Hello,

We supply training equipment to technical colleges and run skills contests for their students. We need a walking humanoid robot, battery powered and free of any supply cable, that students can program, run and repair. We expect to sell 100 a year.

The contest class calls for 25 driven axes, 23 in the body and two in the neck. The robot should stand between 1.2 and 1.5 m tall and weigh no more than 45 kg, so that two people can lift it. It must walk down a 600 mm aisle between benches. It should squat to a 90 degree knee bend and get up again. Each arm should reach at least 350 mm from the shoulder to the middle of the hand and hold 1 kg there. The hands need not grip, but must survive knocks.

It works in dry indoor rooms for two hours on a charge. Our classrooms have lithium chargers giving 54.6 V at 5 A, on two-pole GX16 plugs, and charging must not mean opening the robot. Our training frames hold it from above by two 7 mm ropes. It also wears our child's hard hat, 153 x 179 mm inside the rim. A teacher must be able to cut the drives at the robot and from across the room, with the computer staying on. Our colours are black and red.

We are aiming at a build cost of 20,000 euros each, and have no large budget for tooling. The manufacturer has sheet metal, welding, machining and printing in house, and regular suppliers for castings, forgings, plastic and rubber mouldings, composites, gears, grinding, surface finishing and electronics.

Please send us a proposal.

Kind regards

# The design

**What 45 kg asks of the legs**

I size the legs at the brief's mass limit: 45 kg, or 441 N. Twelve axes go to the legs, ten to the arms, one to the waist and two to the neck. The thigh is 347 mm long and the shin 302.

- Squat at 90 degrees: with a flat foot and 30 degrees of ankle travel, the knee stands 302 x sin 30 = 151 mm ahead of the ankle. Half the weight gives 33 N m a knee when it is over the ankle, and 50 when it is over the heel's end, 78 mm behind.
- Walking on one leg, knee bent 25 degrees: the lever is 70 mm, which gives 31 N m.
- Hip roll on one leg: with legs of about 10 kg, the hip holds 25 kg at 124 mm and the other leg at 248 mm, or 55 N m. Each leg carries this for half the time, about 39 N m as a lasting load.
- Arm straight out: 1 kg at 410 mm plus an arm of about 3.4 kg at half that reach gives 11 N m.

**One kind of joint, four sizes**

Strain-wave gears are compact, but at 50:1 the knee motor's 1,700 rpm would leave 204 deg/s. A two-stage planetary set at 20:1 leaves 510 and costs less. The sets and frameless motors are bought; housings, lids, hubs and flanges are made around them. At 94% efficiency the modules give:

| Module | Used at | Size, mm | Rated / peak, N m |
|---|---|---|---|
| Large | hip pitch, knee | Ø108 x 53 | 45 / 126 |
| Long | hip roll | Ø80 x 80.5 | 39 / 111 |
| Medium | hip yaw, waist, shoulder pitch | Ø94 x 53 | 21 / 59; the driver holds shoulder pitch to 35 |
| Small | arms, ankles | Ø58 x 59 | 7.9 / 23 |

The three bigger modules share one mounting face and one flange, which keeps the variety and the cost down. The shoulder roll module needs 11 N m, so it takes a 30:1 set, which gives 11.8; 20:1 would leave 7.9.

One crossed roller bearing carries each module's output; at the knee a ball bearing steadies the crank too. At the hip pitch the roller bearing sees about 33 N m of tilt on one leg, from 25 kg at 61 mm and the other leg at 185. Three Ø6 pins on a 20 mm circle drive the big flange. At 126 N m they see 149 MPa in shear if they share the load, and 446 if one takes it all. So the pins are placed within 0.008 mm and their holes within 0.012.

**Hips that meet in one point**

Pitch, roll and yaw cross at the hip centre, which keeps the leg's geometry simple to teach. The pitch module lies in the pelvis, on an axis that falls 15 degrees outward. The roll module lies fore and aft, held by a seat in front and a ring round its rear. The yaw module sits in the top of the thigh. Lifting a straight leg takes about 25 N m at the pitch axis, against 45.

**Keeping the knee motor off the knee**

A module on the knee axis would be simplest, but puts a Ø108 drum there. I set it 133 mm higher and drive the shin through a parallelogram with 42 mm cranks. The motor's share of the leg's inertia about the hip falls to (214/347)² = 38% of what it would be there.

The crank stays 25 degrees clear of dead centre at both ends of the 130 degree range. There its lever is only 42 x sin 25 = 17.7 mm, and full peak torque would pull 7.1 kN. The driver therefore holds the link to 3.5 kN, which leaves 62 N m at the ends. At 90 degrees the full 126 is available.

**Two small motors for one ankle**

One small module for pitch would peak at 26 N m through this linkage, enough for the weight only 59 mm ahead of the ankle. A medium one is Ø94, in a shin about 70 mm deep, and roll would still need a motor of its own. So two small modules lie across the shin and push the foot by two rods. Equal motion pitches it, unequal motion rolls it. Together they give 18 / 52 N m in pitch or 27 / 78 in roll. A 27 mm crank loads its rod with 0.84 kN when square to it; the rod ends bear 6.8.

**Torso, head and hands**

A floor, two 6 mm side walls and a neck deck form the load-bearing box; the chest covers carry only small parts. The rope lugs are part of the walls. With an 11 mm hole, each keeps about 61 mm² of metal. The whole robot on one rope, with a threefold jerk, gives about 22 MPa. Spread 18 degrees to clear the hat, it also bends the lug's foot: about 85 MPa, against 240 at yield.

The neck uses two standard servos, far cheaper than joint modules. With the head 12 degrees down, head and hat need about 0.6 kg x 9.81 x 0.09 m = 0.53 N m at the tilt axis, against 0.66 rated. The head is 118 x 142 mm at the hat's rim, which leaves room for the liner. Each hand is a rubber ball moulded round a grooved aluminium core, so that it cannot pull off. A 6 mm hole runs across both, 4 mm behind the ball's centre, for a cord that the load hangs from; tied on behind the ball, the load would sit about 25 mm short of the hand's middle.

**Processes for 100 a year**

Leg links and arm forks are milled from 7075. Castings would need patterns and thicker walls for the same strength. The shin's hollow is open at the back, with corners of 7.5 mm radius for a stout cutter. Housings, cups and upper arm tubes are turned from 6061. One fork shape serves all four places in the arms, and one thigh frame both legs.

The 26 covers have 23 shapes. Moulding them would need as many tools, which the budget rules out, so they are printed in PETG with 2.4 mm walls in most places. The forearm's shell is also the link to the hand; 1 kg there bends it with about 1.2 N m at its upper screws. Knee shafts are ground steel, the battery tray is bent 3 mm sheet, and the soles are cut from rubber sheet. Black PETG and black and red anodising give the colours.

**Power, stops and cables**

The charger's 54.6 V fixes 13 lithium cells in series. A pack of 48 V and 9.6 Ah holds 461 Wh, or 230 W for two hours. It charges through a GX16 socket on the upper back.

The stop button and the radio stop both open the drives' contactor; the computer has its own supply. One chain of power and data runs down each limb from driver to driver, with a loop at each joint it crosses and a rubber guard where it enters a cover.

**Building and repairing it**

Modules are built and tested first, then legs and arms as units. The waist goes on the pelvis, its flange screws reached through 12 mm holes from below. Hip modules, drums, yokes and legs follow, then the torso box, battery, chest, head and arms. A limb comes off at one flange, once its cable is unplugged and, on an arm, the shoulder's fork covers and barrel are off. Changing the battery is a long bench job: its screws lie under the chest flanks, which come off after the arms, the collar and both chest panels. For students' repairs that stays open: the flanks must be recut to free screws and pack.

**Check against the brief**

- Axes: met, 25.
- Height: met, about 1,330 mm with the hat.
- Mass: to be weighed. The working estimate is 35 kg; a sum by link comes to just under 40.
- Aisle: missed, until the ropes' support can travel along it (see Stops). The robot takes about 515 mm when standing with straight arms 8 degrees out, which leaves 42 mm a side; the sway in walking is to be tested. Held vertical, they would touch the hips.
- Squat: torque met, 33 to 50 N m against 126 peak; the upper figure is above the 45 rated, so it cannot be held for long. The ankle's limit puts the hip 150 mm behind the ankle, so the body must lean forward; balance and getting up are to be tested.
- Reach: met, 410 mm.
- 1 kg an arm: to be tested. The drives bear it by calculation, with little margin in shoulder roll: 11 N m against 11.8, on an estimated arm mass. The arm must be weighed, and a heavier one given a slower set; the load hangs on a cord through the hand.
- Two hours: to be tested; the draw in walking is still to be worked out.
- Charger, hat and colours: met.
- Ropes: met with the head straight; the ropes must spread to clear the hat's brim. Turned 80 degrees, its peak reaches 190 mm sideways and strikes them, so the controller must limit the pan there, to an angle not yet worked out.
- Stops: met at the robot. The radio receiver is built in; its hand transmitter is a separate unit, not in the parts list yet, and the range is to be tested. There are no brakes, so the robot sinks when stopped and must hang on its ropes. Nothing in the model yet carries these along the aisle, where it could fall on someone; I will not release it for walking there until their support travels with it and has been shown to catch it when the drives are cut. With 42 mm free a side, that support has to run above the benches. Its track, what bears it in the classroom and how it takes a threefold jerk of 1.3 kN are still to be worked out.
- Hands and knocks: to be tested, together with the printed forearms that carry the hands.
- Dry rooms: met; the modules have no seals against water.
- Programming: open; the computer and its radio link are built in, but there is no software yet.
- Cost: not costed; the parts must be priced against the 20,000 euros before release. Shared module faces, planetary sets, printed covers and neck servos serve it.

Other weak spots:

- At 45 kg hip roll has no margin on its lasting load, 39 N m against 39 rated. Standing on one leg takes 55, so it cannot be held for long. Unless the robot proves lighter, it needs a stronger motor or a slower set.
- At 45 kg the ankle's peak holds the weight 118 mm ahead of its axis, short of the toe at 132; the controller must keep it behind that.
- At peak torque the large gear flanks see about 1,600 MPa with the load evenly shared, bearable for short bursts only.
- The tilting load on the hip bearings still needs a test.
- Closed PETG covers, which soften near 80 °C, hold in the modules' heat. The lasting torque there is to be measured, and the drivers' 110 °C limit lowered if need be.
- Some full hip and arm ranges need a neighbouring limb to move aside first.
- Waist, hip yaw, shoulder pitch and the arm twists have no hard stops; the controller keeps their range, but not once the drives are cut, when a limb turned by hand can tear its cables. Stops must be added.

design.py (build123d, millimetres) builds the pieces and their assembly, and ends with product, the parts list, where each made piece names the folder of its shop programs. Its other words: bodies: what moves as one, the first standing still; joins: how the copies of a body hold; joints: a tree, each at 0 in the pose drawn; loops: pins that close a linkage; couples: gears, screws, belts and cables; cables: drawn only; order: each copy with the way it comes from, and how far; show: about six seconds of the product at work; yearly: how many are made in a year; spec: the ratings, loads, sizes and flows of such a product; drives: what moves each axis; tools: tool points with their payload; balances: it walks, flies, swims or balances; tolerances: datums, sizes and fits that matter, by piece. Part 1 of 5:

FILE: design.py
"""Walking humanoid with 23 driven axes in its body and two in its neck. Each link is drawn upright about its own joint: x to the robot's left, y to its back, z up."""
import functools
import math
from bisect import bisect
from collections import defaultdict, namedtuple
from dataclasses import dataclass, replace
from itertools import accumulate

from build123d import *


# ---------------------------------------------------------------- skeleton
HIP_X, HIP_SLANT = 124, 15  # hip centre from the middle; the pitch axis falls outward
KNEE_MOTOR_DROP, KNEE_LINK = 214, 133  # hip centre to knee motor, and on to the knee
SHIN, ANKLE_DROP, ANKLE_HEIGHT = 302, 16, 50  # knee to ankle; pitch axis to roll axis; pitch axis to the floor
SHOULDER_X, SHOULDER_Z = 171, 373  # from the middle, above the hip centres
UPPER_ARM, FOREARM = 201, 209  # shoulder to elbow; elbow to the fist's centre

STRIDE = {
    "left": {"hip pitch": -10, "hip roll": 5.5, "hip yaw": -6, "knee": 23.5, "shoulder pitch": 5, "shoulder roll": -17, "arm twist": 0, "elbow": -85, "forearm twist": 0},
    "right": {"hip pitch": -9, "hip roll": 0.5, "hip yaw": -4, "knee": 51, "ankle pitch": -8.5, "ankle roll": 0,
              "shoulder pitch": -5, "shoulder roll": 8, "arm twist": 0, "elbow": -84, "forearm twist": 0},
}
# Ranges of the left limbs from upright
RANGE = {"waist": (-90, 90), "hip pitch": (-120, 65), "hip roll": (-40, 30), "hip yaw": (-90, 90), "knee": (0, 130), "ankle pitch": (-30, 30), "ankle roll": (-15, 15),
         "shoulder pitch": (-170, 60), "shoulder roll": (-130, 10), "arm twist": (-90, 90), "elbow": (-120, 0), "forearm twist": (-90, 90), "neck pan": (-80, 80), "neck tilt": (-30, 12)}

# ---------------------------------------------------------------- fits and fasteners
LEAD_IN = 0.5  # chamfer on bores, spigots and shaft ends
SLIP, TIGHT = 0.06, 0.02  # off a spigot that slides in; off the hole of a pressed pin to 6, and twice that from 10 up
SEAT_TIGHT = 0.015  # off the seat of a ball bearing that is pressed in: N7
SEAT_BONDED = 0.03  # over a ball bearing that slides into its seat with retaining compound
RUN_GAP = 1.5  # between links that pass each other
WALL = 2.4  # printed covers
PITCH = {2: 0.4, 2.5: 0.45, 3: 0.5, 4: 0.7, 5: 0.8, 6: 1.0}
CLEAR = {2: 2.4, 2.5: 2.9, 3: 3.4, 4: 4.5, 5: 5.5, 6: 6.6}
CAP_HEAD = {2: 3.8, 2.5: 4.5, 3: 5.5, 4: 7, 5: 8.5, 6: 10}  # ISO 4762
KEY = {2: 1.5, 2.5: 2, 3: 2.5, 4: 3, 5: 4, 6: 5}
SUNK_KEY = {2.5: 1.5, 3: 2, 4: 2.5, 5: 3, 6: 4}
SUNK_HEAD, BUTTON_HEAD = 2.24, (1.9, 0.55)  # ISO 10642; ISO 7380, across and high; times the thread
INSERT_LENGTH = 6  # heat-set insert; its hole is 1 over the thread
GROMMET, SLEEVE_BUSH = (12, 8, 3, 16, 2), (12, 8, 3)  # hole, bore, panel, flange, its thickness; outside, bore, length
CLIP_BAND, CLIP_SCREW = (10, 1.2, 0.2), 8  # nylon P-clip for M4: width, thickness, gap between its legs; from the bundle's side to the screw
LEG_CABLE, ARM_CABLE, PAIR_WIRE, CAN_PAIR, PACK_WIRE, SIGNAL, FLAT_LEAD, ROPE = 6, 4, 3, 2, 4, 2.5, 1, 7
DOWN, UP = (Align.CENTER, Align.CENTER, Align.MAX), (Align.CENTER, Align.CENTER, Align.MIN)
ORIGIN = [(0, 0)]

# ---------------------------------------------------------------- features that many pieces share
Drilling = namedtuple("Drilling", "kind at into d depth through head sink")
drillings = []


def piece(make):
    """Builds a piece once, and keeps its table of holes with it for the shop."""
    @functools.cache
    @functools.wraps(make)
    def built(*sizes):
        first = len(drillings)
        part = make(*sizes)
        part.holes = drillings[first:]
        del drillings[first:]
        return part
    return built


def other_hand(part):
    """The right-hand piece of a pair."""
    flip = lambda v: Vector(-v.X, v.Y, v.Z)
    drillings.extend(h._replace(at=flip(h.at), into=flip(h.into)) for h in part.holes)
    return mirror(part, Plane.YZ)


def sin(angle):
    return math.sin(math.radians(angle))


def cos(angle):
    return math.cos(math.radians(angle))


def circle_of(pcd, count, start=0):
    return [(pcd / 2 * cos(start + k * 360 / count), pcd / 2 * sin(start + k * 360 / count)) for k in range(count)]


def corners(x, y):
    return [(x, y), (-x, y), (-x, -y), (x, -y)]


def face_at(origin, normal, x_dir=None):
    """A plane on the work whose z points out of it."""
    normal = Vector(normal).normalized()
    return Plane(origin, x_dir or ((0, 1, 0) if abs(normal.X) > 0.9 else (1, 0, 0) if abs(normal.X) < 1e-9 else Vector(0, 0, 1).cross(normal)), normal)


def back_of(plane, z=0):
    """The face at height z of a plane's frame that looks the other way."""
    return Plane(plane.offset(z).origin, plane.x_dir, -plane.z_dir)


def round_about(radius, z, angles):
    """Faces on a cylinder about Z."""
    return [face_at((radius * cos(a), radius * sin(a), z), (cos(a), sin(a), 0), (0, 0, 1)) for a in angles]


def sink(kind, face, spots, steps, d, depth, through, head=0, deep=0):
    """Cuts a hole of the given section (radius, depth) at each spot of a face."""
    section = Face(Wire.make_polygon([(0, 0, 0), *((r, 0, -z) for r, z in steps), (0, 0, -steps[-1][1])]))
    with Locations(*(face.location * Pos(*spot) for spot in spots)):
        add(Solid.revolve(section, 360, Axis.Z), mode=Mode.SUBTRACT)
    drillings.extend(Drilling(kind, face.from_local_coords(spot), -face.z_dir, d, depth, through, head, deep) for spot in spots)


def drilled(face, spots, d, depth, through=True):
    sink("drill", face, spots, [(d / 2, 0), (d / 2, depth)], d, depth, through)


def reamed(face, spots, d, depth, through=True):
    """An H7 hole with its lead-in. A blind one is drilled a little deeper."""
    steps = [(d / 2 + 0.3, 0), (d / 2, 0.3), (d / 2, depth)]
    sink("ream", face, spots, steps + ([] if through else [(d / 2 - 0.1, depth), (d / 2 - 0.1, depth + 0.8)]), d, depth, through, d + 0.6)


def bored(face, spots, d, depth, through=True):
    """An H7 seat with its lead-in."""
    sink("bore", face, spots, [(d / 2 + LEAD_IN, 0), (d / 2, LEAD_IN), (d / 2, depth)], d, depth, through, d + 2 * LEAD_IN)


def tapped(face, spots, m, depth, through=False):
    core = (m - PITCH[m]) / 2
    sink("tap", face, spots, [(m / 2, 0), (m / 2, depth)] + ([] if through else [(core, depth), (core, depth + 2 * PITCH[m])]), m, depth, through)


def countersunk(face, spots, m, depth):
    head, r = SUNK_HEAD * m, CLEAR[m] / 2
    sink("countersink", face, spots, [(head / 2, 0), (r, head / 2 - r), (r, depth)], CLEAR[m], depth, True, head)


def counterbored(face, spots, m, depth, deep):
    head, r = CAP_HEAD[m] + 1, CLEAR[m] / 2
    sink("counterbore", face, spots, [(head / 2, 0), (head / 2, deep), (r, deep), (r, depth)], CLEAR[m], depth, True, head, deep)


def outline(points, plane=Plane.XY):
    """A closed sketch through (u, v) or (u, v, corner radius)."""
    with BuildSketch(plane) as sketch:
        with BuildLine():
            Polyline(*(p[:2] for p in points), close=True)
        make_face()
        for p in points:
            if len(p) > 2 and p[2]:
                fillet(sketch.vertices().sort_by_distance(p[:2])[0], p[2])
    return sketch.sketch


def belt(circles, plane=Plane.XY):
    """The outline that a belt takes round circles (u, v, radius), listed anticlockwise; radius 0 is a corner, and a negative one a hollow."""
    spans = []
    for (u, v, r), (u2, v2, r2) in zip(circles, circles[1:] + circles[:1]):
        out = math.degrees(math.atan2(v2 - v, u2 - u) - math.acos((r - r2) / math.hypot(u2 - u, v2 - v)))
        spans.append(((u + r * cos(out), v + r * sin(out)), (u2 + r2 * cos(out), v2 + r2 * sin(out)), out))
    with BuildSketch(plane) as sketch:
        with BuildLine():
            for (u, v, r), before, span in zip(circles, spans[-1:] + spans, spans):
                if r:
                    middle = before[2] + (span[2] - before[2]) % 360 / 2 - 180 * (r < 0)
                    ThreePointArc(before[1], (u + r * cos(middle), v + r * sin(middle)), span[0])
                Line(span[0], span[1])
        make_face()
    return sketch.sketch


def lathe_section(points):
    """Half the section of a round piece about Z, through (diameter, z) or (diameter, z, chamfer)."""
    spots, path = [Vector(p[0] / 2, p[1]) for p in points], []
    for k, p in enumerate(points):
        beside = (spots[k - 1], spots[(k + 1) % len(spots)])
        path += [spots[k] + (q - spots[k]).normalized() * p[2] for q in beside] if len(p) > 2 else [spots[k]]
    return outline([(p.X, p.Y) for p in path], Plane.XZ)


def side_view(x):
    """A sketch plane across X: u is y, v is z."""
    return Plane.YZ.offset(x)


def front_view(y):
    """A sketch plane across Y: u is x, v is z; it extrudes toward the front."""
    return Plane.XZ.offset(-y)


def slab(x, y, z, mode=Mode.ADD):
    """A box between pairs of coordinates."""
    with Locations((sum(x) / 2, sum(y) / 2, sum(z) / 2)):
        Box(abs(x[1] - x[0]), abs(y[1] - y[0]), abs(z[1] - z[0]), mode=mode)


def grommet_seat(face):
    """A flat pad in a cover, as thick as the grommet's groove."""
    hole, _, panel, flange, _ = GROMMET
    post(face, ORIGIN, flange + 4, -panel)
    post(face, ORIGIN, flange + 1, 2, Mode.SUBTRACT)
    post(face.offset(-panel), ORIGIN, flange + 1, -2, Mode.SUBTRACT)
    drilled(face, ORIGIN, hole + 0.2, panel)


def sleeve_seat(face):
    drilled(face.offset(2), ORIGIN, SLEEVE_BUSH[0] + 0.1, 8)


def post(face, spots, d, height, mode=Mode.ADD):
    """Round bosses that stand on a face; with a negative height they reach into it."""
    with Locations(*(face.location * Pos(*spot) for spot in spots)):
        Cylinder(d / 2, abs(height), align=UP if height > 0 else DOWN, mode=mode)


# ---------------------------------------------------------------- lofted skins
def section(x, y0, y1, z0, z1, n, mid, slope, side):
    """The outline across X at x: y0 to y1 wide at height mid, z0 to z1 high. n: 2 an ellipse, 3 full, 6 nearly square; (above, below) if they differ. Both halves lean in from mid by slope, the draft."""
    y, half, edges = (y0 + y1) / 2, (y1 - y0) / 2, []
    for high, power in zip((z1 - mid, z0 - mid), n if isinstance(n, tuple) else (n, n)):
        if abs(high) < 1e-6:
            edges.append(Edge.make_line((x, y1, mid), (x, y0, mid)))
            continue
        lean = min(slope * abs(high), 0.6 * half)
        turns = [k * math.pi / 400 for k in range(401)]
        rise = [abs(math.sin(t)) ** (2 / power) if 0 < k < 400 else 0 for k, t in enumerate(turns)]
        fine = [Vector(x, y + (half - lean * r) * math.copysign(abs(math.cos(t)) ** (2 / power), math.cos(t)), mid + high * r) for t, r in zip(turns, rise)]
        run = [0, *accumulate((b - a).length for a, b in zip(fine, fine[1:]))]
        spots = [(bisect(run, s := run[-1] * k / 12) - 1, s) for k in range(1, 12)]
        points = [fine[0], *(fine[i] + (fine[i + 1] - fine[i]) * ((s - run[i]) / (run[i + 1] - run[i])) for i, s in spots), fine[-1]]
        ways = [Vector(0, -lean, way * high).normalized() * (run[-1] / 12) for way in (1, -1)]
        edges.append(Edge.make_spline(points, ways, parameters=list(range(13)), scale=False))
    return Wire([edges[side < 0], Edge.make_line((x, y0, mid), (x, y1, mid))] if side else edges)


def rounded(s, depth, how):
    """Rows that close the end s over depth: a "dome", a barrel about "y" or "z" (which narrows at its tip, for draft), or "flat" with an edge of that radius."""
    x, y0, y1, z0, z1, n, mid = s
    y, out = (y0 + y1) / 2, []
    for f in (0.12, 0.2, 0.3, 0.4, 0.5, 0.6, 0.7, 0.8, 0.87, 0.93, 0.97, 0.99, 1):
        fy, fz = {"dome": (f, f), "y": (1, f), "z": (f, 1 - (1 - f) ** 4 * 1.3), "flat": (1, 1)}[how]
        edge = abs(depth) * (1 - f) * (how == "flat")
        out.append((x + depth * (1 - math.sqrt(1 - f * f)), y + (y0 - y) * fy + edge, y + (y1 - y) * fy - edge, mid + (z0 - mid) * fz + edge, mid + (z1 - mid) * fz - edge, n, mid))
    return out


def even(rows):
    """Rows at even steps, on curves that pass through the given ones and never overshoot them: a loft through uneven sections bulges."""
    flat = [(*r[:5], *(r[5] if isinstance(r[5], tuple) else (r[5], r[5])), r[6]) for r in rows]
    steps = [math.hypot(b[0] - a[0], max(abs(v - u) for u, v in zip(a[1:5], b[1:5]))) for a, b in zip(flat, flat[1:])]
    rates = [[(v - u) / h for u, v in zip(a, b)] for a, b, h in zip(flat, flat[1:], steps)]
    slopes = [rates[0], *([2 * p * q / (p + q) if p * q > 0 else 0 for p, q in zip(a, b)] for a, b in zip(rates, rates[1:])), rates[-1]]
    out, count = [], min(max(round(sum(steps) / 15), 20), 40)
    for i in range(count):
        s, k = i * sum(steps) / (count - 1), 0
        while k < len(steps) - 1 and s > steps[k]:
            s, k = s - steps[k], k + 1
        t, h = s / steps[k], steps[k]
        r = [(1 + 2 * t) * (1 - t) ** 2 * a + t * (1 - t) ** 2 * h * p + t * t * (3 - 2 * t) * b + t * t * (t - 1) * h * q for a, b, p, q in zip(flat[k], flat[k + 1], slopes[k], slopes[k + 1])]
        out.append((*r[:5], (r[5], r[6]), r[7]))
    return out


def laid(rows, wall, start, end, past):
    rows = [(*r[:5], r[5] if len(r) > 5 else 2.5, r[6] if len(r) > 6 else (r[3] + r[4]) / 2) for r in rows]
    if wall:
        slope = lambda k, i: (rows[min(k + 1, len(rows) - 1)][i] - rows[max(k - 1, 0)][i]) / (rows[min(k + 1, len(rows) - 1)][0] - rows[max(k - 1, 0)][0])
        rows = [(r[0], *(r[i] + wall * math.hypot(1, slope(k, i)) * (1 if i % 2 else -1) for i in range(1, 5)), *r[5:]) for k, r in enumerate(rows)]
    for way, how in ((1, start), (-1, end)):
        first, rest = (rows[0], rows[1:]) if way > 0 else (rows[-1], rows[-2::-1])
        first = (first[0] + way * (wall if how else -past * bool(wall)), *first[1:])
        rows = ((rounded(first, way * max(how[0] - wall, 1), how[1]) if how else [first]) + rest)[::way]
    return even(rows)


def skin(rows, wall=0.0, start=None, end=None, side=0, past=1.0, draft=1.5, at=Plane.XY):
    """A smooth solid along X through rows (x, y0, y1, z0, z1, n, mid); n and mid may be left off; mid = z0 (a flat bottom) is for solid bodies with square or dome ends only.
    start, end: (depth, "dome", "y", "z" or "flat") closes that end inside the first or last x, round or with an edge radius, and the next row lies further in than depth; None cuts it square and leaves it open.
    With wall: the room inside, which runs past an open end. side: 1 or -1 gives only what lies above or below mid; a room then reaches 1 past it, so that a half shell is the one less the other. at: where X, Y and Z lie."""
    rows = [(*r[:6], r[6] - side * bool(wall)) for r in laid(rows, wall, start, end, past)]
    near = [(rows[max(k - 1, 0)], rows[min(k + 1, len(rows) - 1)]) for k in range(len(rows))]
    steep = [min(math.hypot(1, max(abs(b[1] - a[1]), abs(b[2] - a[2])) / (b[0] - a[0])), 4) for a, b in near]
    return Solid.make_loft([at * section(*r, math.tan(math.radians(draft)) * s, side) for r, s in zip(rows, steep)])


# A module's z is its output direction; its casing seats on z = 0 and its sockets look along +x.
@dataclass(frozen=True)
class Output:
    """The front of a module, which the links bolt to."""
    name: str
    bearing: tuple  # crossed roller: bore, outside, width, grams
    pilot: float  # centres the casing in its seat
    lip: float  # bore in front of the bearing
    shim: tuple  # behind the bearing's outer ring: outside, bore, grams
    seat: float  # thickness of the link's wall that the casing bolts to
    mount: tuple  # thread, circle, count, screw length
    face: float  # the flange's face above z = 0
    flange: tuple  # diameter, shoulder on the inner ring, spigot
    bolts: tuple  # thread, circle
    dowel: float
    pins: tuple  # the carrier's three drive pins: diameter, circle
    centre: tuple  # thread and length of the screw that clamps the inner ring
    boss: float  # the flange's hole for the carrier's boss, which that screw goes into
    plates: tuple  # thickness of the first and of the output carrier
    ring_screws: tuple  # thread, circle, count, steel under the heads
    rotor_bearing: tuple  # name, bore, outside, width, inner ring's outside
    sun: tuple  # collar on the rotor bearing, flats of the hexagon that the rotor hub drives, bore
    board: tuple  # diameter, circle of its nuts, socket's middle, peak amperes, grams
    encoder: tuple  # magnet ring on the rotor: outside, bore


BIG = Output("Big", (30, 55, 10, 120), 60, 46, (54.9, 49, 0.4), 7, (4, 72, 6, 14), 8.5, (58, 38, 30), (5, 48), 4, (6, 20), (6, 12), 12, (2, 3.5), (3, 62, 8, 2), ("6800", 10, 19, 5, 12.9), (12, 8, 3), (56, 44, 14, 35, 32), (20, 12))
SMALL = Output("Small", (20, 36, 8, 40), 40, 33, (35.9, 30, 0.2), 5, (3, 49, 4, 10), 6.5, (32, 22, 16), (3, 26), 3, (3, 13), (4, 10), 7, (1.5, 3), (2.5, 41, 6, 3), ("686", 6, 13, 5, 8.2), (7.6, 5, 2.6), (44, 34, 11, 15, 18), (16, 9))
PILOT_HEIGHT, FLANGE_HEAD, PIN_LENGTH, DOWEL_LENGTH, DOWEL_IN = 2, 6, 5, 8, 4
LID, LID_SPIGOT, LID_SCREW, BOARD_SCREW, RING_SCREW_LENGTH = 2.5, 1.5, 2, 2.5, 8
BOARD_GAP, BOARD_THICK, BOARD_NUTS = 2.5, 1.6, 4.9  # rotor hub to board; board; board to lid
SOCKET = (10, 18, 5)  # two side-entry sockets, each for supply and CAN: length, width, height above the lid
STEM, ENCODER_THICK, MAGNET = 2, 1.5, (4, 1.5)
GEAR_EFFICIENCY = 0.94
GEAR_GAP, MESH_GAP, RING_WALL, RING_LIP = 0.25, 0.3, 1.5, 1  # beside each wheel; round a planet's pitch circle; the ring gear's rear wall, and its shoulder for the rotor bearing
RELIEF, BOSS_PLAY, BOSS_FLOOR = 0.5, 0.4, 1  # between faces that turn past each other; the carrier's boss in its hole; steel under its thread
BEARING_SHIM = 0.1  # chosen for each module 0.01 to 0.03 thicker than its gap, so that the seated ring gear presses the split outer ring shut
INNER_PINCH, SPIGOT_PLACE = 0.1, 0.02  # the flange ends so far short of the inner ring's rear face; its tolerance either way
PIN_POSITION, HOLE_POSITION = 0.008, 0.012  # the zone in which each drive pin lies, and each hole for it
SUN_BEARING = ("MR95", 5, 9, 3, 6.3)  # in a flat module's output carrier, for the sun shaft's nose


@dataclass(frozen=True)
class Stage:
    """One stage of a planetary set: the sun drives, the ring stands."""
    module: float
    sun: int  # teeth
    ring: int
    planets: int
    face: float  # width of the teeth

    @property
    def sun_d(self):
        return self.module * self.sun

    @property
    def ring_d(self):
        return self.module * self.ring

    @property
    def planet_d(self):
        return (self.ring_d - self.sun_d) / 2

    @property
    def pin_d(self):  # in each planet's needle cage
        return self.planet_d // 2

    @property
    def spots(self):
        return circle_of(self.sun_d + self.planet_d, self.planets)


@dataclass(frozen=True)
class Module:
    name: str
    out: Output
    od: float
    wall: float  # the housing's front wall
    motor: tuple  # stator outside, stack, length over the windings, stator bore, rotor bore, bare rim, slots
    rating: tuple  # rated and peak N m, rpm, grams of stator and rotor
    stack_z: float  # front face of the stack
    hub_z: float  # rear face of the rotor hub
    stages: tuple  # the reducer's first stage and its output stage
    gear: tuple  # ring gear's outside round either stage, its flange, the flange's thickness
    gear_grams: tuple  # ring gear, carriers with planets, sun shaft
    cap: float = 0  # the lid's raised middle over the driver
    gear_set: str = ""  # where a housing takes a second reducer

    @property
    def flat(self):  # the reducer lies inside the rotor
        return self.od > NOSE

    @property
    def ratio(self):
        return round(math.prod(1 + stage.ring / stage.sun for stage in self.stages))

    @property
    def plate_z(self):  # rear face of the output carrier
        return -self.out.bearing[2] - self.out.plates[1]

    @property
    def first_z(self):  # rear face of the first carrier
        return self.plate_z - self.stages[1].face - 2 * GEAR_GAP - self.out.plates[0]

    @property
    def gears_z(self):  # floor of the ring gear
        return self.first_z - self.stages[0].face - 2 * GEAR_GAP

    @property
    def neck_bearings(self):
        return 1 if self.flat else 2

    @property
    def board_z(self):
        return self.hub_z - BOARD_GAP

    @property
    def lid_z(self):  # inside of the lid over the driver
        return self.board_z - BOARD_THICK - BOARD_NUTS

    @property
    def rim_z(self):  # the housing's rear face
        return self.lid_z + self.cap

    @property
    def neck_z(self):  # rear face of the rotor bearings
        return self.gears_z - RING_LIP - self.neck_bearings * self.out.rotor_bearing[3]

    @property
    def web_z(self):  # front face of the rotor hub's web in a flat module; in a slim one it lies further back
        return self.neck_z - RELIEF

    @property
    def lid_spots(self):
        return circle_of(self.motor[0] + 4, 4, 45)


LEG_STAGE = Stage(0.7, 24, 72, 4, 10)
LARGE = Module("Large", BIG, 108, 11, (100, 15, 27, 75, 62, 2.5, 24), (2.4, 6.7, 1700, 505, 177), -19, -41.5, (Stage(0.7, 18, 72, 3, 4.5), LEG_STAGE), (56, 56, 67, 4), (136, 175, 11), 8)
LONG = Module("Long", BIG, 80, 11, (70, 30, 39, 51, 40, 1.9, 18), (2.1, 5.9, 2000, 440, 180), -35.5, -69, (Stage(0.6, 18, 72, 3, 4.5), LEG_STAGE), (49, 56, 66, 4), (136, 173, 23))
MEDIUM = Module("Medium", BIG, 94, 11, (85, 13, 24, 63, 51, 2.2, 18), (1.4, 3.9, 2400, 332, 120), -22.5, -41.5, (Stage(0.5, 27, 81, 3, 4.5), Stage(0.5, 27, 81, 4, 10)), (44.5, 44.5, 67, 4), (122, 109, 12))
SLIM = Module("Small", SMALL, 58, 9, (50, 14, 22, 35, 26, 1.6, 18), (0.42, 1.2, 3800, 112, 49), -30, -47.5, (Stage(0.4, 18, 72, 3, 4), Stage(0.5, 21, 63, 4, 8)), (33.5, 36, 46, 3), (64, 54, 5))
SLIM_SLOW = replace(SLIM, stages=(Stage(0.4, 15, 75, 3, 4), Stage(0.5, 16, 64, 4, 8)), gear_grams=(60, 61, 4), gear_set="Shoulder roll")
MODULES = (LARGE, LONG, MEDIUM, SLIM)
NOSE, NOSE_LENGTH, CAP_D = 80, 5.5, 62  # the flat modules are stepped down in front; the large lid's cap
AIR_GAP, MAGNET_OVERHANG, BOND = 0.6, 2, 0.05


def mount_spots(out):
    return circle_of(out.mount[1], out.mount[2], 180 / out.mount[2])


def flange_spots(out):
    return circle_of(out.bolts[1], 6, 30)


def dowel_spot(out):
    return [(out.bolts[1] / 2, 0)]


def ring_spots(out):
    return circle_of(out.ring_screws[1], out.ring_screws[2], 22.5 if out is BIG else 0)


def casing_seat(frame, out):
    """In a link's wall: the bore and screw holes for a module that stands at frame."""
    bored(back_of(frame), ORIGIN, out.pilot, out.seat)
    countersunk(frame.offset(out.seat), mount_spots(out), out.mount[0], out.seat)


def flange_seat(frame, out, thick, blind=False):
    """In a link's wall: the bore, screw holes and dowel hole for the flange of a module that stands at frame."""
    bored(back_of(frame, out.face), ORIGIN, out.flange[2], PILOT_HEIGHT + 0.5 if blind else thick, through=not blind)
    reamed(back_of(frame, out.face), dowel_spot(out), out.dowel + 0.02, thick)
    countersunk(frame.offset(out.face + thick), flange_spots(out), out.bolts[0], thick)


@piece
def make_housing(m):
    out, (stator, _, _, _, _, rim, _) = m.out, m.motor
    room = stator - (2 if m is LONG else 2 * rim - 0.4)
    front = [(NOSE, 0, LEAD_IN), (NOSE, -NOSE_LENGTH), (m.od, -NOSE_LENGTH, 1)] if m.flat else [(m.od, 0, LEAD_IN)]
    rib_z = range(round(m.stack_z) + 4, round(m.rim_z) + 12, -6)
    ribs = [p for z in rib_z for p in ((m.od, z), (stator + 4, z), (stator + 4, z - 4), (m.od, z - 4))]  # cooling grooves
    with BuildPart() as housing:
        revolve(lathe_section([
            (out.lip, PILOT_HEIGHT, 0.3), (out.pilot - SLIP, PILOT_HEIGHT, LEAD_IN), (out.pilot - SLIP, 0), *front, *ribs, (m.od, m.rim_z, 0.3),
            (stator + BOND, m.rim_z, 0.3), (stator + BOND, m.stack_z), (room, m.stack_z), (room, -m.wall), (out.bearing[1], -m.wall, LEAD_IN), (out.bearing[1], 0), (out.lip, 0)]), Axis.Z)
        tapped(Plane.XY, mount_spots(out), out.mount[0], m.wall if m.flat else m.wall - 2.5, through=m.flat)
        tapped(back_of(Plane.XY, -m.wall), [(u, -v) for u, v in ring_spots(out)], out.ring_screws[0], RING_SCREW_LENGTH - out.ring_screws[3] + 1.5)
        tapped(back_of(Plane.XY, m.rim_z), m.lid_spots, LID_SCREW, 4.5)
    return housing.part


@piece
def make_lid(m):
    spigot, outer = m.motor[0] + BOND - SLIP, m.lid_z - LID
    if m.cap:
        rear = [(m.od, m.rim_z - LID, 0.3), (CAP_D, m.rim_z - LID), (CAP_D, outer, LEAD_IN), (0, outer), (0, m.lid_z), (CAP_D - 4, m.lid_z), (CAP_D - 4, m.rim_z - 1), (CAP_D + 4, m.rim_z - 1), (CAP_D + 4, m.rim_z)]
    else:
        rear = [(m.od, outer, 0.3), (0, outer), (0, m.lid_z)]
    with BuildPart() as lid:
        revolve(lathe_section([(spigot - 3, m.rim_z), (spigot - 3, m.rim_z + LID_SPIGOT), (spigot, m.rim_z + LID_SPIGOT, LEAD_IN), (spigot, m.rim_z), (m.od, m.rim_z), *rear]), Axis.Z)
        drilled(back_of(Plane.XY, m.rim_z - LID), m.lid_spots, LID_SCREW + 0.2, LID + LID_SPIGOT)
        countersunk(back_of(Plane.XY, outer), circle_of(m.out.board[1], 2, 90), BOARD_SCREW, LID)
        with BuildSketch(Plane.XY.offset(outer)):  # window for the sockets
            with Locations((m.out.board[2], 0)):
                RectangleRounded(SOCKET[0] + 2, SOCKET[1] + 2, 2.5)
        extrude(amount=LID, mode=Mode.SUBTRACT)
    return lid.part


@piece
def make_rotor_hub(m):
    bore, front, shoulder = m.motor[4], m.stack_z + MAGNET_OVERHANG, m.stack_z - m.motor[1] - MAGNET_OVERHANG
    pilot = m.out.sun[1] + 0.2
    recess = [(m.out.encoder[0] + BOND, m.hub_z), (m.out.encoder[0] + BOND, m.hub_z + 1), (pilot, m.hub_z + 1)]
    with BuildPart() as hub:
        revolve(lathe_section([(bore - 3.5, front), (bore - 0.03, front, LEAD_IN), (bore - 0.03, shoulder), (bore + 3, shoulder), (bore + 3, m.hub_z, 0.3),
                               *recess, (pilot, web_front(m), 0.3), (bore - 3.5, web_front(m))]), Axis.Z)
        hexagon(m.out.sun[1], m.hub_z, web_front(m), Mode.SUBTRACT)
    return hub.part


def hexagon(flats, z0, z1, mode=Mode.ADD):
    extrude(outline(circle_of(flats / cos(30), 6), Plane.XY.offset(z0)), z1 - z0, dir=(0, 0, 1), mode=mode)


def web_front(m):
    return min(m.web_z, m.hub_z + 8)


@piece
def make_flange(out):
    head, shoulder, spigot = out.flange
    rear, under, top = -out.bearing[2] + INNER_PINCH, out.face - FLANGE_HEAD, out.face + PILOT_HEIGHT
    screw, length = out.centre
    with BuildPart() as flange:
        revolve(lathe_section([(0, top), (spigot - SLIP, top, LEAD_IN), (spigot - SLIP, out.face), (head, out.face, 0.3), (head, under), (shoulder, under), (shoulder, 0),
                               (out.bearing[0], 0), (out.bearing[0], rear, LEAD_IN), (0, rear)]), Axis.Z)
        counterbored(Plane.XY.offset(top), ORIGIN, screw, top - rear, top - centre_seat(out))
        drilled(back_of(Plane.XY, rear), ORIGIN, out.boss, boss_top(out) + RELIEF - rear, through=False)
        tapped(Plane.XY.offset(out.face), flange_spots(out), out.bolts[0], FLANGE_HEAD, through=True)
        reamed(Plane.XY.offset(out.face), dowel_spot(out), out.dowel - TIGHT, FLANGE_HEAD)
        reamed(back_of(Plane.XY, rear), circle_of(out.pins[1], 3), out.pins[0], PIN_LENGTH + 0.5, through=False)
    return flange.part


def centre_seat(out):
    return boss_top(out) + out.centre[1] - out.centre[0]


def boss_top(out):
    return carrier_thread(out) + BOSS_FLOOR - out.bearing[2]


@piece
def make_stator(m):
    od, stack, length, bore, _, rim, slots = m.motor
    end, a, b = (length - stack) / 2, m.stack_z, m.stack_z - stack
    outer, inner = od - 2 * rim, bore + 2.6
    with BuildPart() as stator:
        revolve(lathe_section([(bore, a), (inner, a), (inner, a + end, 1), (outer, a + end, 1), (outer, a), (od, a), (od, b), (outer, b), (outer, b - end, 1), (inner, b - end, 1), (inner, b), (bore, b)]), Axis.Z)
        with Locations((0, 0, b - end)):  # gaps between the coils
            with PolarLocations((outer + inner) / 4, slots):
                Box((outer - inner) / 2 + 2, 1, end, mode=Mode.SUBTRACT)
    return stator.part


def tube(outside, bore, z0, z1):
    with BuildPart() as ring:
        revolve(lathe_section([(bore, z0), (outside, z0), (outside, z1), (bore, z1)]), Axis.Z)
    return ring.part


@piece
def make_rotor(m):
    return tube(m.motor[3] - 2 * AIR_GAP, m.motor[4], m.stack_z + MAGNET_OVERHANG, m.stack_z - m.motor[1] - MAGNET_OVERHANG)


@piece
def make_ring_gear(m):
    """In the slim modules the first stage is smaller, and reaches in under the stator's windings."""
    out, (tail, outside, flange, thick), (first, second) = m.out, m.gear, m.stages
    seat, b, race = out.rotor_bearing[2] - SEAT_TIGHT, out.bearing[2] + BEARING_SHIM, (out.bearing[0] + out.bearing[1]) / 2 + 2
    back, lip = m.gears_z - RING_WALL, m.gears_z - RING_LIP
    step = [(outside, m.first_z - RING_WALL), (tail, m.first_z - RING_WALL)] if tail < outside else []
    with BuildPart() as ring:
        revolve(lathe_section([(first.ring_d, -b), (out.bearing[1] - SLIP, -b), (out.bearing[1] - SLIP, -m.wall), (flange, -m.wall), (flange, -m.wall - thick), (outside, -m.wall - thick), *step, (tail, back),
                               (seat + 4, back), (seat + 4, m.neck_z), (seat, m.neck_z), (seat, lip), (seat - 2, lip), (seat - 2, m.gears_z), (first.ring_d, m.gears_z)]), Axis.Z)
        post(Plane.XY.offset(-b), ORIGIN, second.ring_d, m.first_z + b, Mode.SUBTRACT)
        post(Plane.XY.offset(-b), ORIGIN, race, -2.5, Mode.SUBTRACT)  # clear of the output bearing's inner ring
        rear = back_of(Plane.XY, -m.wall - out.ring_screws[3])
        spots = [(u, -v) for u, v in ring_spots(out)]
        drilled(rear, spots, CLEAR[out.ring_screws[0]], out.ring_screws[3])
        post(rear, spots, CAP_HEAD[out.ring_screws[0]] + 0.6, thick, Mode.SUBTRACT)
    return ring.part


def planets(stage, z):
    """A stage's planets, on their pins behind the carrier's face at z."""
    post(Plane.XY.offset(z), stage.spots, stage.pin_d, -GEAR_GAP)
    post(Plane.XY.offset(z - GEAR_GAP), stage.spots, stage.planet_d - 2 * MESH_GAP, -stage.face)


@piece
def make_carrier(m):
    """The output carrier and its planets, then the second sun on the first carrier with its planets; the encoder's stem runs back through both suns."""
    out, (first, second) = m.out, m.stages
    front, behind = Plane.XY.offset(-out.bearing[2]), Plane.XY.offset(m.first_z)
    _, _, seat, width, split = SUN_BEARING
    with BuildPart() as carrier:
        post(front, ORIGIN, min(out.flange[1] + 2, second.ring_d - 3), -RELIEF)  # bears on the inner ring only
        post(Plane.XY.offset(m.plate_z), ORIGIN, second.ring_d - 3, out.plates[1] - RELIEF)
        post(front, ORIGIN, out.boss - BOSS_PLAY, boss_top(out) + out.bearing[2])
        chamfer(carrier.edges().sort_by(Axis.Z)[-1], LEAD_IN)
        post(front, circle_of(out.pins[1], 3), out.pins[0] - TIGHT, PIN_LENGTH)
        planets(second, m.plate_z)
        post(behind, ORIGIN, second.sun_d + 2 * second.module, m.plate_z - GEAR_GAP - m.first_z)  # the second sun, over its tips
        extrude(belt([(*spot, first.pin_d / 2 + 1) for spot in first.spots], behind), out.plates[0], dir=(0, 0, 1))
        planets(first, m.first_z)
        post(behind, ORIGIN, seat + 0.2 if m.flat else out.sun[2], m.plate_z - m.first_z, Mode.SUBTRACT)
        if m.flat:  # seat of the sun shaft's front bearing, relieved for its inner ring
            post(Plane.XY.offset(m.plate_z), ORIGIN, seat - SEAT_TIGHT, width, Mode.SUBTRACT)
            post(front, ORIGIN, (seat + split) / 2, -out.plates[1], Mode.SUBTRACT)
        post(front, ORIGIN, STEM, m.hub_z + 0.5 + out.bearing[2])
        post(Plane.XY.offset(boss_top(out)), ORIGIN, out.centre[0], -carrier_thread(out), Mode.SUBTRACT)
    return carrier.part


def carrier_thread(out):
    return out.centre[0] + 1.5


@piece
def make_sun(m):
    collar, seat, bore = m.out.sun
    pinion, shaft, teeth, lip, end = m.stages[0].sun_d, m.out.rotor_bearing[1], m.first_z - GEAR_GAP, m.gears_z - RING_LIP, m.hub_z + 1.2
    front = -m.out.bearing[2] - GEAR_GAP if m.flat else teeth
    nose = [(SUN_BEARING[1], front, GEAR_GAP), (SUN_BEARING[1], teeth)] if m.flat else []
    with BuildPart() as sun:
        revolve(lathe_section([(bore, front), *nose, (pinion, teeth), (pinion, m.gears_z), (collar, m.gears_z), (collar, lip), (shaft, lip), (shaft, web_front(m)), (bore, web_front(m))]), Axis.Z)
        hexagon(seat + TIGHT, end, web_front(m))
        post(Plane.XY.offset(front), ORIGIN, bore, end - front, Mode.SUBTRACT)
    return sun.part


@piece
def make_driver(out):
    """Servo driver with both encoder chips in front, and transistors, nuts and sockets behind; its front face lies on z = 0."""
    d, nuts, socket, _, _ = out.board
    rear = Plane.XY.offset(-BOARD_THICK)
    with BuildPart() as driver:
        post(Plane.XY, ORIGIN, d, -BOARD_THICK)
        for x in (0, -sum(out.encoder) / 4):
            slab((x - 2, x + 2), (-2, 2), (0, 0.9))
        for y in (-7, 0, 7):
            slab((-d / 2 + 6, -d / 2 + 17), (y - 2.5, y + 2.5), (-BOARD_THICK - 1.2, -BOARD_THICK))
        post(rear, circle_of(nuts, 2, 90), 5.5, -BOARD_NUTS)
        post(rear, circle_of(nuts, 2, 90), BOARD_SCREW, -BOARD_NUTS, Mode.SUBTRACT)
        slab((socket - SOCKET[0] / 2, socket + SOCKET[0] / 2), (-SOCKET[1] / 2, SOCKET[1] / 2), (-BOARD_THICK - BOARD_NUTS - LID - SOCKET[2], -BOARD_THICK))
    return driver.part


@piece
def make_race(bore, outside, width, split, outer):
    """One ring of a rolling bearing, from z = 0 up; split is the inner ring's outside."""
    return tube(outside, split + 0.4, 0, width) if outer else tube(split, bore, 0, width)


@piece
def make_ring(outside, bore, height):
    return tube(outside, bore, 0, height)


@piece
def make_insert():
    return tube(4, 3, -INSERT_LENGTH, 0)


@piece
def make_nut(flats, bore, height):
    with BuildPart() as nut:
        hexagon(flats, 0, height)
        post(Plane.XY, ORIGIN, bore, height, Mode.SUBTRACT)
    return nut.part


@piece
def make_grommet():
    """The cover's outer face lies on z = 0."""
    hole, bore, panel, flange, lip = GROMMET
    with BuildPart() as grommet:
        section = [(bore, lip, 0.4), (flange, lip, 0.8), (flange, 0, 0.8), (hole, 0, 0), (hole, -panel, 0), (flange, -panel, 0.8), (flange, -panel - lip, 0.8), (bore, -panel - lip, 0.4)]
        revolve(outline([(d / 2, z, r) for d, z, r in section], Plane.XZ), Axis.Z)
    return grommet.part


@piece
def make_clip(d):
    """Closed round a bundle of diameter d along y; its screw stands at +x."""
    (width, t, gap), screw = CLIP_BAND, d / 2 + CLIP_SCREW
    loop, bend, middle, upper = (d + t) / 2, 1 + t / 2, d / 2 + t, 1.5 * t + gap
    fall = math.degrees(math.asin((middle - upper - bend) / (loop + bend)))
    knee = (loop + bend) * cos(fall)
    with BuildPart() as clip:
        with BuildLine(Plane.XZ) as path:
            Line((screw + width / 2, t / 2), (0, t / 2))
            CenterArc((0, middle), loop, -90, -270 - fall)
            CenterArc((knee, upper + bend), bend, 180 - fall, 90 + fall)
            Line((knee, upper), (screw + width / 2, upper))
        with BuildSketch(face_at((screw + width / 2, 0, t / 2), (-1, 0, 0))):
            Rectangle(width, t)
        sweep(path=path.line)
        drilled(Plane.XY.offset(5), [(screw, 0)], 4.4, 5)
        fillet(clip.edges().filter_by(Axis.Z).group_by(Axis.X)[-1], 0.4 * width)
    return clip.part


@piece
def make_pin(d, length):
    with BuildPart() as pin:
        revolve(lathe_section([(0, 0), (d, 0, min(0.1 * d, LEAD_IN)), (d, length, min(0.1 * d, LEAD_IN)), (0, length)]), Axis.Z)
    return pin.part


@piece
def make_screw(standard, m, length):
    """ISO 4762 bears on z = 0; ISO 10642 is flush with it."""
    sunk = standard == "ISO10642"
    head = [(0, 0), (SUNK_HEAD * m, 0), (m, -(SUNK_HEAD - 1) * m / 2)] if sunk else [(0, m), (CAP_HEAD[m], m), (CAP_HEAD[m], 0), (m, 0)]
    with BuildPart() as screw:
        revolve(lathe_section([*head, (m, -length), (0, -length)]), Axis.Z)
        with BuildSketch(Plane.XY.offset(0 if sunk else m)):
            RegularPolygon((SUNK_KEY if sunk else KEY)[m] / 2, 6, major_radius=False)
        extrude(amount=-(0.44 if sunk else 0.55) * m, mode=Mode.SUBTRACT)
    return screw.part


@piece
def make_button_screw(m, length):
    """ISO 7380; it bears on z = 0."""
    r, high = BUTTON_HEAD[0] * m / 2, BUTTON_HEAD[1] * m
    with BuildPart() as screw:
        with BuildSketch(Plane.XZ):
            with BuildLine():
                Polyline((0.4 * m, high), (0, high), (0, -length), (m / 2, -length), (m / 2, 0), (r, 0), (r, 0.15 * high))
                RadiusArc((0.4 * m, high), (r, 0.15 * high), 1.2 * m)
            make_face()
        revolve(axis=Axis.Z)
        hexagon(SUNK_KEY[m], 0.4 * high, high, Mode.SUBTRACT)
    return screw.part


# ---------------------------------------------------------------- pelvis and hips (origin: between the hip centres; a hip's own centre)
YOKE_ROOM, FLANGE_WALL = 43.5, 8  # hip centre to the yoke's inner faces; a link's wall on a big flange
HIP_SEAT = YOKE_ROOM + FLANGE_WALL + BIG.face  # hip centre to the pitch module's seat
HIP_FACE, HIP_ROOT = HIP_SEAT - BIG.seat, 100  # ends of the pelvis frame's round horns, along the pitch axis
PELVIS_TOP, PELVIS_DEPTH, HORN_R, HORN_ROOM, STRAP, SEAT_R = 90.5, 88, 60.6, 54.5, 46, 43
STRAP_CROWN = 1.2  # the upper strap takes the hip's torque, and stands so much higher, in a channel of the drum
DRUM_D, DRUM_SCREWS = 126.4, (68, 77)
KEEL, KEEL_STEP, KEEL_Y = (46, 62, -73, -40), (33, -58), 13  # box under the pelvis: width, depth, bottom, rim; its lower step: width, top; its middle
KEEL_SCREWS, IMU, IMU_SCREWS = [(0, -22), (0, 22)], (16, 28, 9), [(0, -10), (0, 10)]
CHEEK_R, YOKE_WIDTH, YOKE_BASE_R, YOKE_CORNER = 38, 80, 32, 10
ROLL_PLATE_R, NECK_D, NECK_TOP, NECK_WEB = 42, 70, -48, 52
ROLL_RING_R, HIP_CLIPS = 45, [(-15.5, -53), (15.5, -53)]  # the ring round the roll module's rear, and the cable clips under it
YAW_FACE, CUP_LENGTH, DRUM_CUP, RING_HEIGHT, RING_STEP, RING_PLAY = -80, 64, 116, 4, 2, 0.15
CUP_PILOT, CUP_RIM, RING_DROP = 1.5, 12, 2  # the yaw drum's top falls toward its ring, to pass under the hip drum
Cup = namedtuple("Cup", "od bore screw pcd start step")
WAIST_CUP, YAW_CUP, SHOULDER_CUP = Cup(DRUM_CUP, 96, 4, 104, 0, 0), Cup(DRUM_CUP, 96, 4, 104, 30, RING_STEP), Cup(106, 95, 3, 100, 0, 0)
ACCESS_D, WAIST_GRIP = 12, 3  # the driver's ways to the waist flange's screws; the wall under their heads
CUP_END = BIG.seat - CUP_LENGTH


def hip_plane(s, k):
    """Across the pitch axis, k inward of the hip centre on side s; z looks outward and x up."""
    return Plane((s * (HIP_X - k * cos(HIP_SLANT)), 0, k * sin(HIP_SLANT)), (s * sin(HIP_SLANT), 0, cos(HIP_SLANT)), (s * cos(HIP_SLANT), 0, -sin(HIP_SLANT)))


def hip_point(k, w):
    return (HIP_X - k * cos(HIP_SLANT) + w * sin(HIP_SLANT), k * sin(HIP_SLANT) + w * cos(HIP_SLANT))


def both_halves(points):
    return points + [(-p[0], *p[1:]) for p in reversed(points) if p[0]]


def horn_outline(plane, play=0):
    with BuildSketch(plane) as sketch:
        Rectangle(2 * HORN_R + 10, STRAP + 2 * play)
        Circle(SEAT_R + play)
        fillet([v for v in sketch.vertices() if abs(v.X) < SEAT_R], 10 - play)
        with Locations((STRAP_CROWN / 2, 0)):
            Circle(HORN_R + STRAP_CROWN / 2 + 3 * play, mode=Mode.INTERSECT)
    return sketch.sketch


def drum_screw_faces(s, radius):
    planes = [hip_plane(s, k) for k in DRUM_SCREWS]
    return [face_at(p.origin - p.x_dir * radius, -p.x_dir, (0, 1, 0)) for p in planes]


def keel_face(z):
    return face_at((0, KEEL_Y, z), (0, 0, -1))


KEEL_Z = hip_point(HIP_ROOT, -HORN_R - 1)[1]
WAIST_FRAME = Plane((0, 0, PELVIS_TOP + BIG.face), (0, 1, 0), (0, 0, -1))


@piece
def make_pelvis_frame():
    roof, above, below = PELVIS_TOP - FLANGE_WALL, HORN_R + STRAP_CROWN + 1, -HORN_R - 1
    pad = hip_point(HIP_ROOT, (PELVIS_TOP - HIP_ROOT * sin(HIP_SLANT)) / cos(HIP_SLANT))
    eaves = hip_point((roof - HORN_ROOM * cos(HIP_SLANT)) / sin(HIP_SLANT), HORN_ROOM)
    ridge = (0, hip_point((HIP_X - HORN_ROOM * sin(HIP_SLANT)) / cos(HIP_SLANT), -HORN_ROOM)[1])
    plane = front_view(PELVIS_DEPTH / 2)
    with BuildPart() as frame:
        extrude(outline(both_halves([pad, hip_point(HIP_ROOT, above), hip_point(HIP_FACE, above), hip_point(HIP_FACE, below), hip_point(HIP_ROOT, below)]), plane), PELVIS_DEPTH, dir=(0, -1, 0))
        extrude(outline(both_halves([(*eaves, 8), (*hip_point(HIP_SEAT, HORN_ROOM), 5.2), (*hip_point(HIP_SEAT, -HORN_ROOM), 5.2), ridge]), plane), PELVIS_DEPTH, dir=(0, -1, 0), mode=Mode.SUBTRACT)
        for s in (1, -1):
            root = hip_plane(s, HIP_ROOT)
            with BuildSketch(root):
                Rectangle(160, 120)
                add(horn_outline(Plane.XY), mode=Mode.SUBTRACT)
            extrude(amount=HIP_ROOT - HIP_FACE + 1, mode=Mode.SUBTRACT)
            casing_seat(hip_plane(s, HIP_SEAT), BIG)
            for face in drum_screw_faces(s, HORN_R):
                tapped(face, ORIGIN, 3, HORN_R - HORN_ROOM, through=True)
        pad_face = back_of(WAIST_FRAME, BIG.face)
        bored(pad_face, ORIGIN, BIG.flange[2], FLANGE_WALL)
        reamed(pad_face, dowel_spot(BIG), BIG.dowel + 0.02, FLANGE_WALL)
        drilled(pad_face, flange_spots(BIG), CLEAR[BIG.bolts[0]], WAIST_GRIP)
        drilled(WAIST_FRAME.offset(WAIST_FRAME.origin.Z - KEEL[3]), flange_spots(BIG), ACCESS_D, PELVIS_TOP - WAIST_GRIP - KEEL[3], through=False)
        tapped(keel_face(KEEL_Z), KEEL_SCREWS + IMU_SCREWS, 3, 6)
    return frame.part

@piece
def make_hip_drum():
    """Cover of a pitch module; z looks outward from the frame's face."""
    length, r, play = HIP_ROOT - HIP_FACE - 0.5, DRUM_D / 2, 0.4
    with BuildPart() as drum:
        revolve(lathe_section([(0, 0), (DRUM_D, 0, 1), (DRUM_D, -length), (DRUM_D - 2 * WALL, -length), (DRUM_D - 2 * WALL, -WALL), (0, -WALL)]), Axis.Z)
        with BuildSketch():
            add(horn_outline(Plane.XY, play))
            Circle(r - WALL, mode=Mode.INTERSECT)
        extrude(amount=-WALL, mode=Mode.SUBTRACT)
        with BuildSketch():  # channel for the upper strap
            Rectangle(r, STRAP + 2 * play, align=(Align.MIN, Align.CENTER))
            Circle(r - WALL + STRAP_CROWN, mode=Mode.INTERSECT)
        extrude(amount=-length, mode=Mode.SUBTRACT)
        for k in DRUM_SCREWS:
            countersunk(round_about(r, HIP_FACE - k, [180])[0], ORIGIN, 3, WALL + 1)
    return drum.part


@piece
def make_keel_box():
    (width, depth, bottom, rim), (foot, ledge) = KEEL, KEEL_STEP
    middle = front_view(KEEL_Y)
    with BuildPart() as box:
        extrude(outline(both_halves([(foot / 2, bottom, 6), (foot / 2, ledge, 1), (width / 2, ledge, 2), (width / 2, rim)]), middle), depth / 2, both=True)
        extrude(outline(both_halves([(foot / 2 - WALL, bottom + WALL, 6 - WALL), (foot / 2 - WALL, ledge + WALL), (width / 2 - WALL, ledge + WALL), (width / 2 - WALL, rim)]), middle), depth / 2 - WALL, both=True, mode=Mode.SUBTRACT)
        post(keel_face(KEEL_Z), KEEL_SCREWS, 11, KEEL_Z - bottom - 1)
        counterbored(keel_face(bottom), KEEL_SCREWS, 3, KEEL_Z - bottom, KEEL_Z - bottom - 3)
    return box.part


@piece
def make_imu():
    with BuildPart() as imu:
        slab((-IMU[0] / 2, IMU[0] / 2), (KEEL_Y - IMU[1] / 2, KEEL_Y + IMU[1] / 2), (KEEL_Z - IMU[2], KEEL_Z))
        counterbored(keel_face(KEEL_Z - IMU[2]), IMU_SCREWS, 3, IMU[2], IMU[2] - 3)
    return imu.part


YOKE_PITCH = Plane((-HIP_SEAT, 0, 0), (0, 1, 0), (1, 0, 0))
ROLL_FRAME = Plane((0, BIG.face - YOKE_ROOM, 0), (0, 0, -1), (0, -1, 0))
YOKE_ROLL = Plane(ROLL_FRAME.origin, (-1, 0, 0), (0, -1, 0))
ROLL_REAR = BIG.seat - ROLL_FRAME.origin.Y
ROLL_BACK = face_at((0, ROLL_REAR, 0), (0, 1, 0), (-1, 0, 0))
YAW_FRAME = Plane((0, 0, YAW_FACE - BIG.seat), (1, 0, 0), (0, 0, 1))


@piece
def make_hip_yoke():
    """An angle from the pitch flange to the roll flange; x runs outward along the pitch axis."""
    back, half = -YOKE_ROOM - FLANGE_WALL, YOKE_WIDTH / 2
    with BuildPart() as yoke:
        extrude(outline([(back, back, YOKE_CORNER), (50, back), (50, -YOKE_ROOM), (-YOKE_ROOM, -YOKE_ROOM, 0), (-YOKE_ROOM, 50), (back, 50)]), half, both=True)
        extrude(belt([(0, 0, CHEEK_R), (-YOKE_ROOM, half, 0), (back, half, 0), (back, -half, 0), (-YOKE_ROOM, -half, 0)], Plane.XZ), 60, both=True, mode=Mode.INTERSECT)
        extrude(belt([(0, 0, YOKE_BASE_R), (-YOKE_ROOM, half, 0), (back, half, 0), (back, -half, 0), (-YOKE_ROOM, -half, 0)], Plane.YZ), 60, both=True, mode=Mode.INTERSECT)
        flange_seat(YOKE_PITCH, BIG, FLANGE_WALL)
        flange_seat(YOKE_ROLL, BIG, FLANGE_WALL)
    return yoke.part


@piece
def make_roll_link():
    """The roll module's seat and the ring round its rear, standing on the neck that the yaw flange is screwed to."""
    seat, foot, half = ROLL_FRAME.origin.Y, YAW_FRAME.origin.Z + BIG.face, NECK_WEB / 2
    with BuildPart() as link:
        post(Plane.XY.offset(foot), ORIGIN, NECK_D - 4, 8)
        post(Plane.XY.offset(foot + 8), ORIGIN, NECK_D, 10)
        with BuildSketch(Plane.XY.offset(foot + 18)) as neck:
            Circle(NECK_D / 2)
            Rectangle(NECK_WEB, 2 * ROLL_REAR)
            fillet([v for v in neck.vertices() if 1 < abs(v.Y) < -seat], 10.5)
        extrude(amount=NECK_TOP - foot - 18)
        post(Plane.XY.offset(NECK_TOP), ORIGIN, NECK_D - 9, foot + FLANGE_WALL - NECK_TOP, Mode.SUBTRACT)
        for y, radius in ((seat, ROLL_PLATE_R), (ROLL_REAR, ROLL_RING_R)):
            with BuildSketch(front_view(y)) as plate:
                add(belt([(0, 0, radius), (-half, NECK_TOP + 4, 0), (-half, NECK_TOP, 0), (half, NECK_TOP, 0), (half, NECK_TOP + 4, 0)]))
                fillet([v for v in plate.vertices() if abs(v.Y - NECK_TOP - 4) < 0.01], 5)
            extrude(amount=BIG.seat, dir=(0, -1, 0))
        casing_seat(ROLL_FRAME, BIG)
        bored(ROLL_BACK, ORIGIN, LONG.od + SLIP, BIG.seat)
        tapped(ROLL_BACK, HIP_CLIPS, 4, 7)
        flange_seat(YAW_FRAME, BIG, FLANGE_WALL)
    return link.part


def cup_spots(cup):
    return circle_of(cup.pcd, 6, cup.start)


@piece
def make_cup(cup):
    """Holds a medium module, in that module's frame."""
    top, thin = BIG.seat, cup.od - 5
    seat, low, roof = cup.od - 2 * cup.step, top - RING_DROP - RING_HEIGHT, -1 - RING_DROP * bool(cup.step)
    edge = [(seat - 12, top), (seat, top - RING_DROP), (seat, low), (cup.od, low)] if cup.step else [(cup.od, top, 1)]
    with BuildPart() as part:
        revolve(lathe_section([(BIG.pilot, 0, LEAD_IN), (BIG.pilot, top), *edge, (cup.od, CUP_END, 0.3), (cup.bore, CUP_END, LEAD_IN),
                               (cup.bore, CUP_END + CUP_RIM), (thin, CUP_END + CUP_RIM), (thin, roof), (cup.bore, roof), (cup.bore, 0)]), Axis.Z)
        countersunk(Plane.XY.offset(top), mount_spots(BIG), BIG.mount[0], top)
        tapped(back_of(Plane.XY, CUP_END), cup_spots(cup), cup.screw, 8.5)
    return part.part


@piece
def make_red_ring(seat):
    with BuildPart() as ring:
        revolve(lathe_section([(seat + RING_PLAY, 0), (seat + 2 * RING_STEP + 1, 0, 0.8), (seat + 2 * RING_STEP + 1, RING_HEIGHT, 0.8), (seat + RING_PLAY, RING_HEIGHT)]), Axis.Z)
    return ring.part


# ---------------------------------------------------------------- thigh (origin: the knee motor's centre; x outward)
KNEE_DRUM_R, KNEE_R, CAP_THICK = 62, 36, 7
THIGH_IN, THIGH_LOW, THIGH_OUT, PLATE_THICK = -64.6, -40.6, 39, 6  # inner faces of drum and lower thigh; outer face
THIGH_TOP = KNEE_MOTOR_DROP + YAW_FACE - CUP_LENGTH - CAP_THICK
PLATE_IN = THIGH_OUT - PLATE_THICK
KNEE_FRAME = Plane((-3, 0, 0), (0, 0, 1), (1, 0, 0))
CRANK, CRANK_START, CRANK_THICK, EYE_R, LINK_WIDTH = 42, 25, 10, 12, 13  # the crank stands 25 behind straight down when the leg is straight
CRANK_OUT = KNEE_FRAME.origin.X + BIG.face + CRANK_THICK
KNEE_PIN, PIN_HEAD, NEEDLE, SHIM = 12, (17, 2.5), (12, 16, 10), 0.5  # HK1210
PIN_SEAT = KNEE_PIN + 0.01
KNEE_BEARING, KNEE_SPAN, KNEE_BOSS_R = ("6002", 15, 32, 9, 20.4), 27, 21  # the bearings' inner faces from the middle
KNEE_SHAFT, CRANK_JOURNAL, SHAFT_BOSS = 72, 27, 20  # lengths; the shoulder round either
SHAFT_D, SHAFT_HOLE = KNEE_BEARING[1] + 0.01, KNEE_BEARING[1] + 0.01 - 2 * TIGHT  # m5 in the bearings, pressed in shin and crank
BRIDGE, TOP_BAR = (15, -74, -57), (27, 52)  # half width, bottom, top; half width, underside
POST = (10, -83)  # from the bridge to the plate: half width, bottom
CAP_SCREWS = [(x, y) for x in (0.5, 22) for y in (-19, 19)]
PLATE_SCREWS, POST_SCREW, PLATE_DOWELS = [(-9, 57), (9, 57)], [(0, -65)], [(0, 57), (0, -77)]
COVER_SCREWS = [(0, -67), (0, -100)]
KNEE_SLOT_Z, CABLE_BOX = -121, (26, 76)  # top of the slot in front of the knee; box on the drum: half width, top
THIGH_WAYS = [round_about(YAW_CUP.od / 2 + 0.2, 51.5, [115])[0], face_at((-51, (KNEE_DRUM_R + 0.2) * sin(40), -(KNEE_DRUM_R + 0.2) * cos(40)), (0, sin(40), -cos(40)))]  # cables from the hip and to the shin


def thigh_outline(x, inset=0):
    return belt([(0, 0, KNEE_DRUM_R - inset), (0, -KNEE_LINK, KNEE_R - inset)], side_view(x))


def knee_bearing_seat(face, behind, fit=-SEAT_TIGHT):
    bored(face, ORIGIN, KNEE_BEARING[2] + fit, KNEE_BEARING[3], through=False)
    post(face, ORIGIN, KNEE_BEARING[2] - 4, -KNEE_BEARING[3] - behind, Mode.SUBTRACT)


@piece
def make_thigh_cap():
    with BuildPart() as cap:
        post(Plane.XY.offset(THIGH_TOP), ORIGIN, YAW_CUP.od, CAP_THICK)
        post(Plane.XY.offset(THIGH_TOP + CAP_THICK), ORIGIN, YAW_CUP.bore - SLIP, CUP_PILOT)
        chamfer(cap.edges().sort_by(Axis.Z)[-1], 0.3)
        extrude(outline([(-7.5, 12, 4), (-44, 12, 6), (-44, -12, 6), (-7.5, -12, 4)], Plane.XY.offset(THIGH_TOP)), 10, mode=Mode.SUBTRACT)  # cable way
        countersunk(Plane.XY.offset(THIGH_TOP + CAP_THICK + CUP_PILOT), CAP_SCREWS, 5, CAP_THICK + CUP_PILOT)
        countersunk(back_of(Plane.XY, THIGH_TOP), cup_spots(YAW_CUP), YAW_CUP.screw, CAP_THICK + CUP_PILOT)
    return cap.part
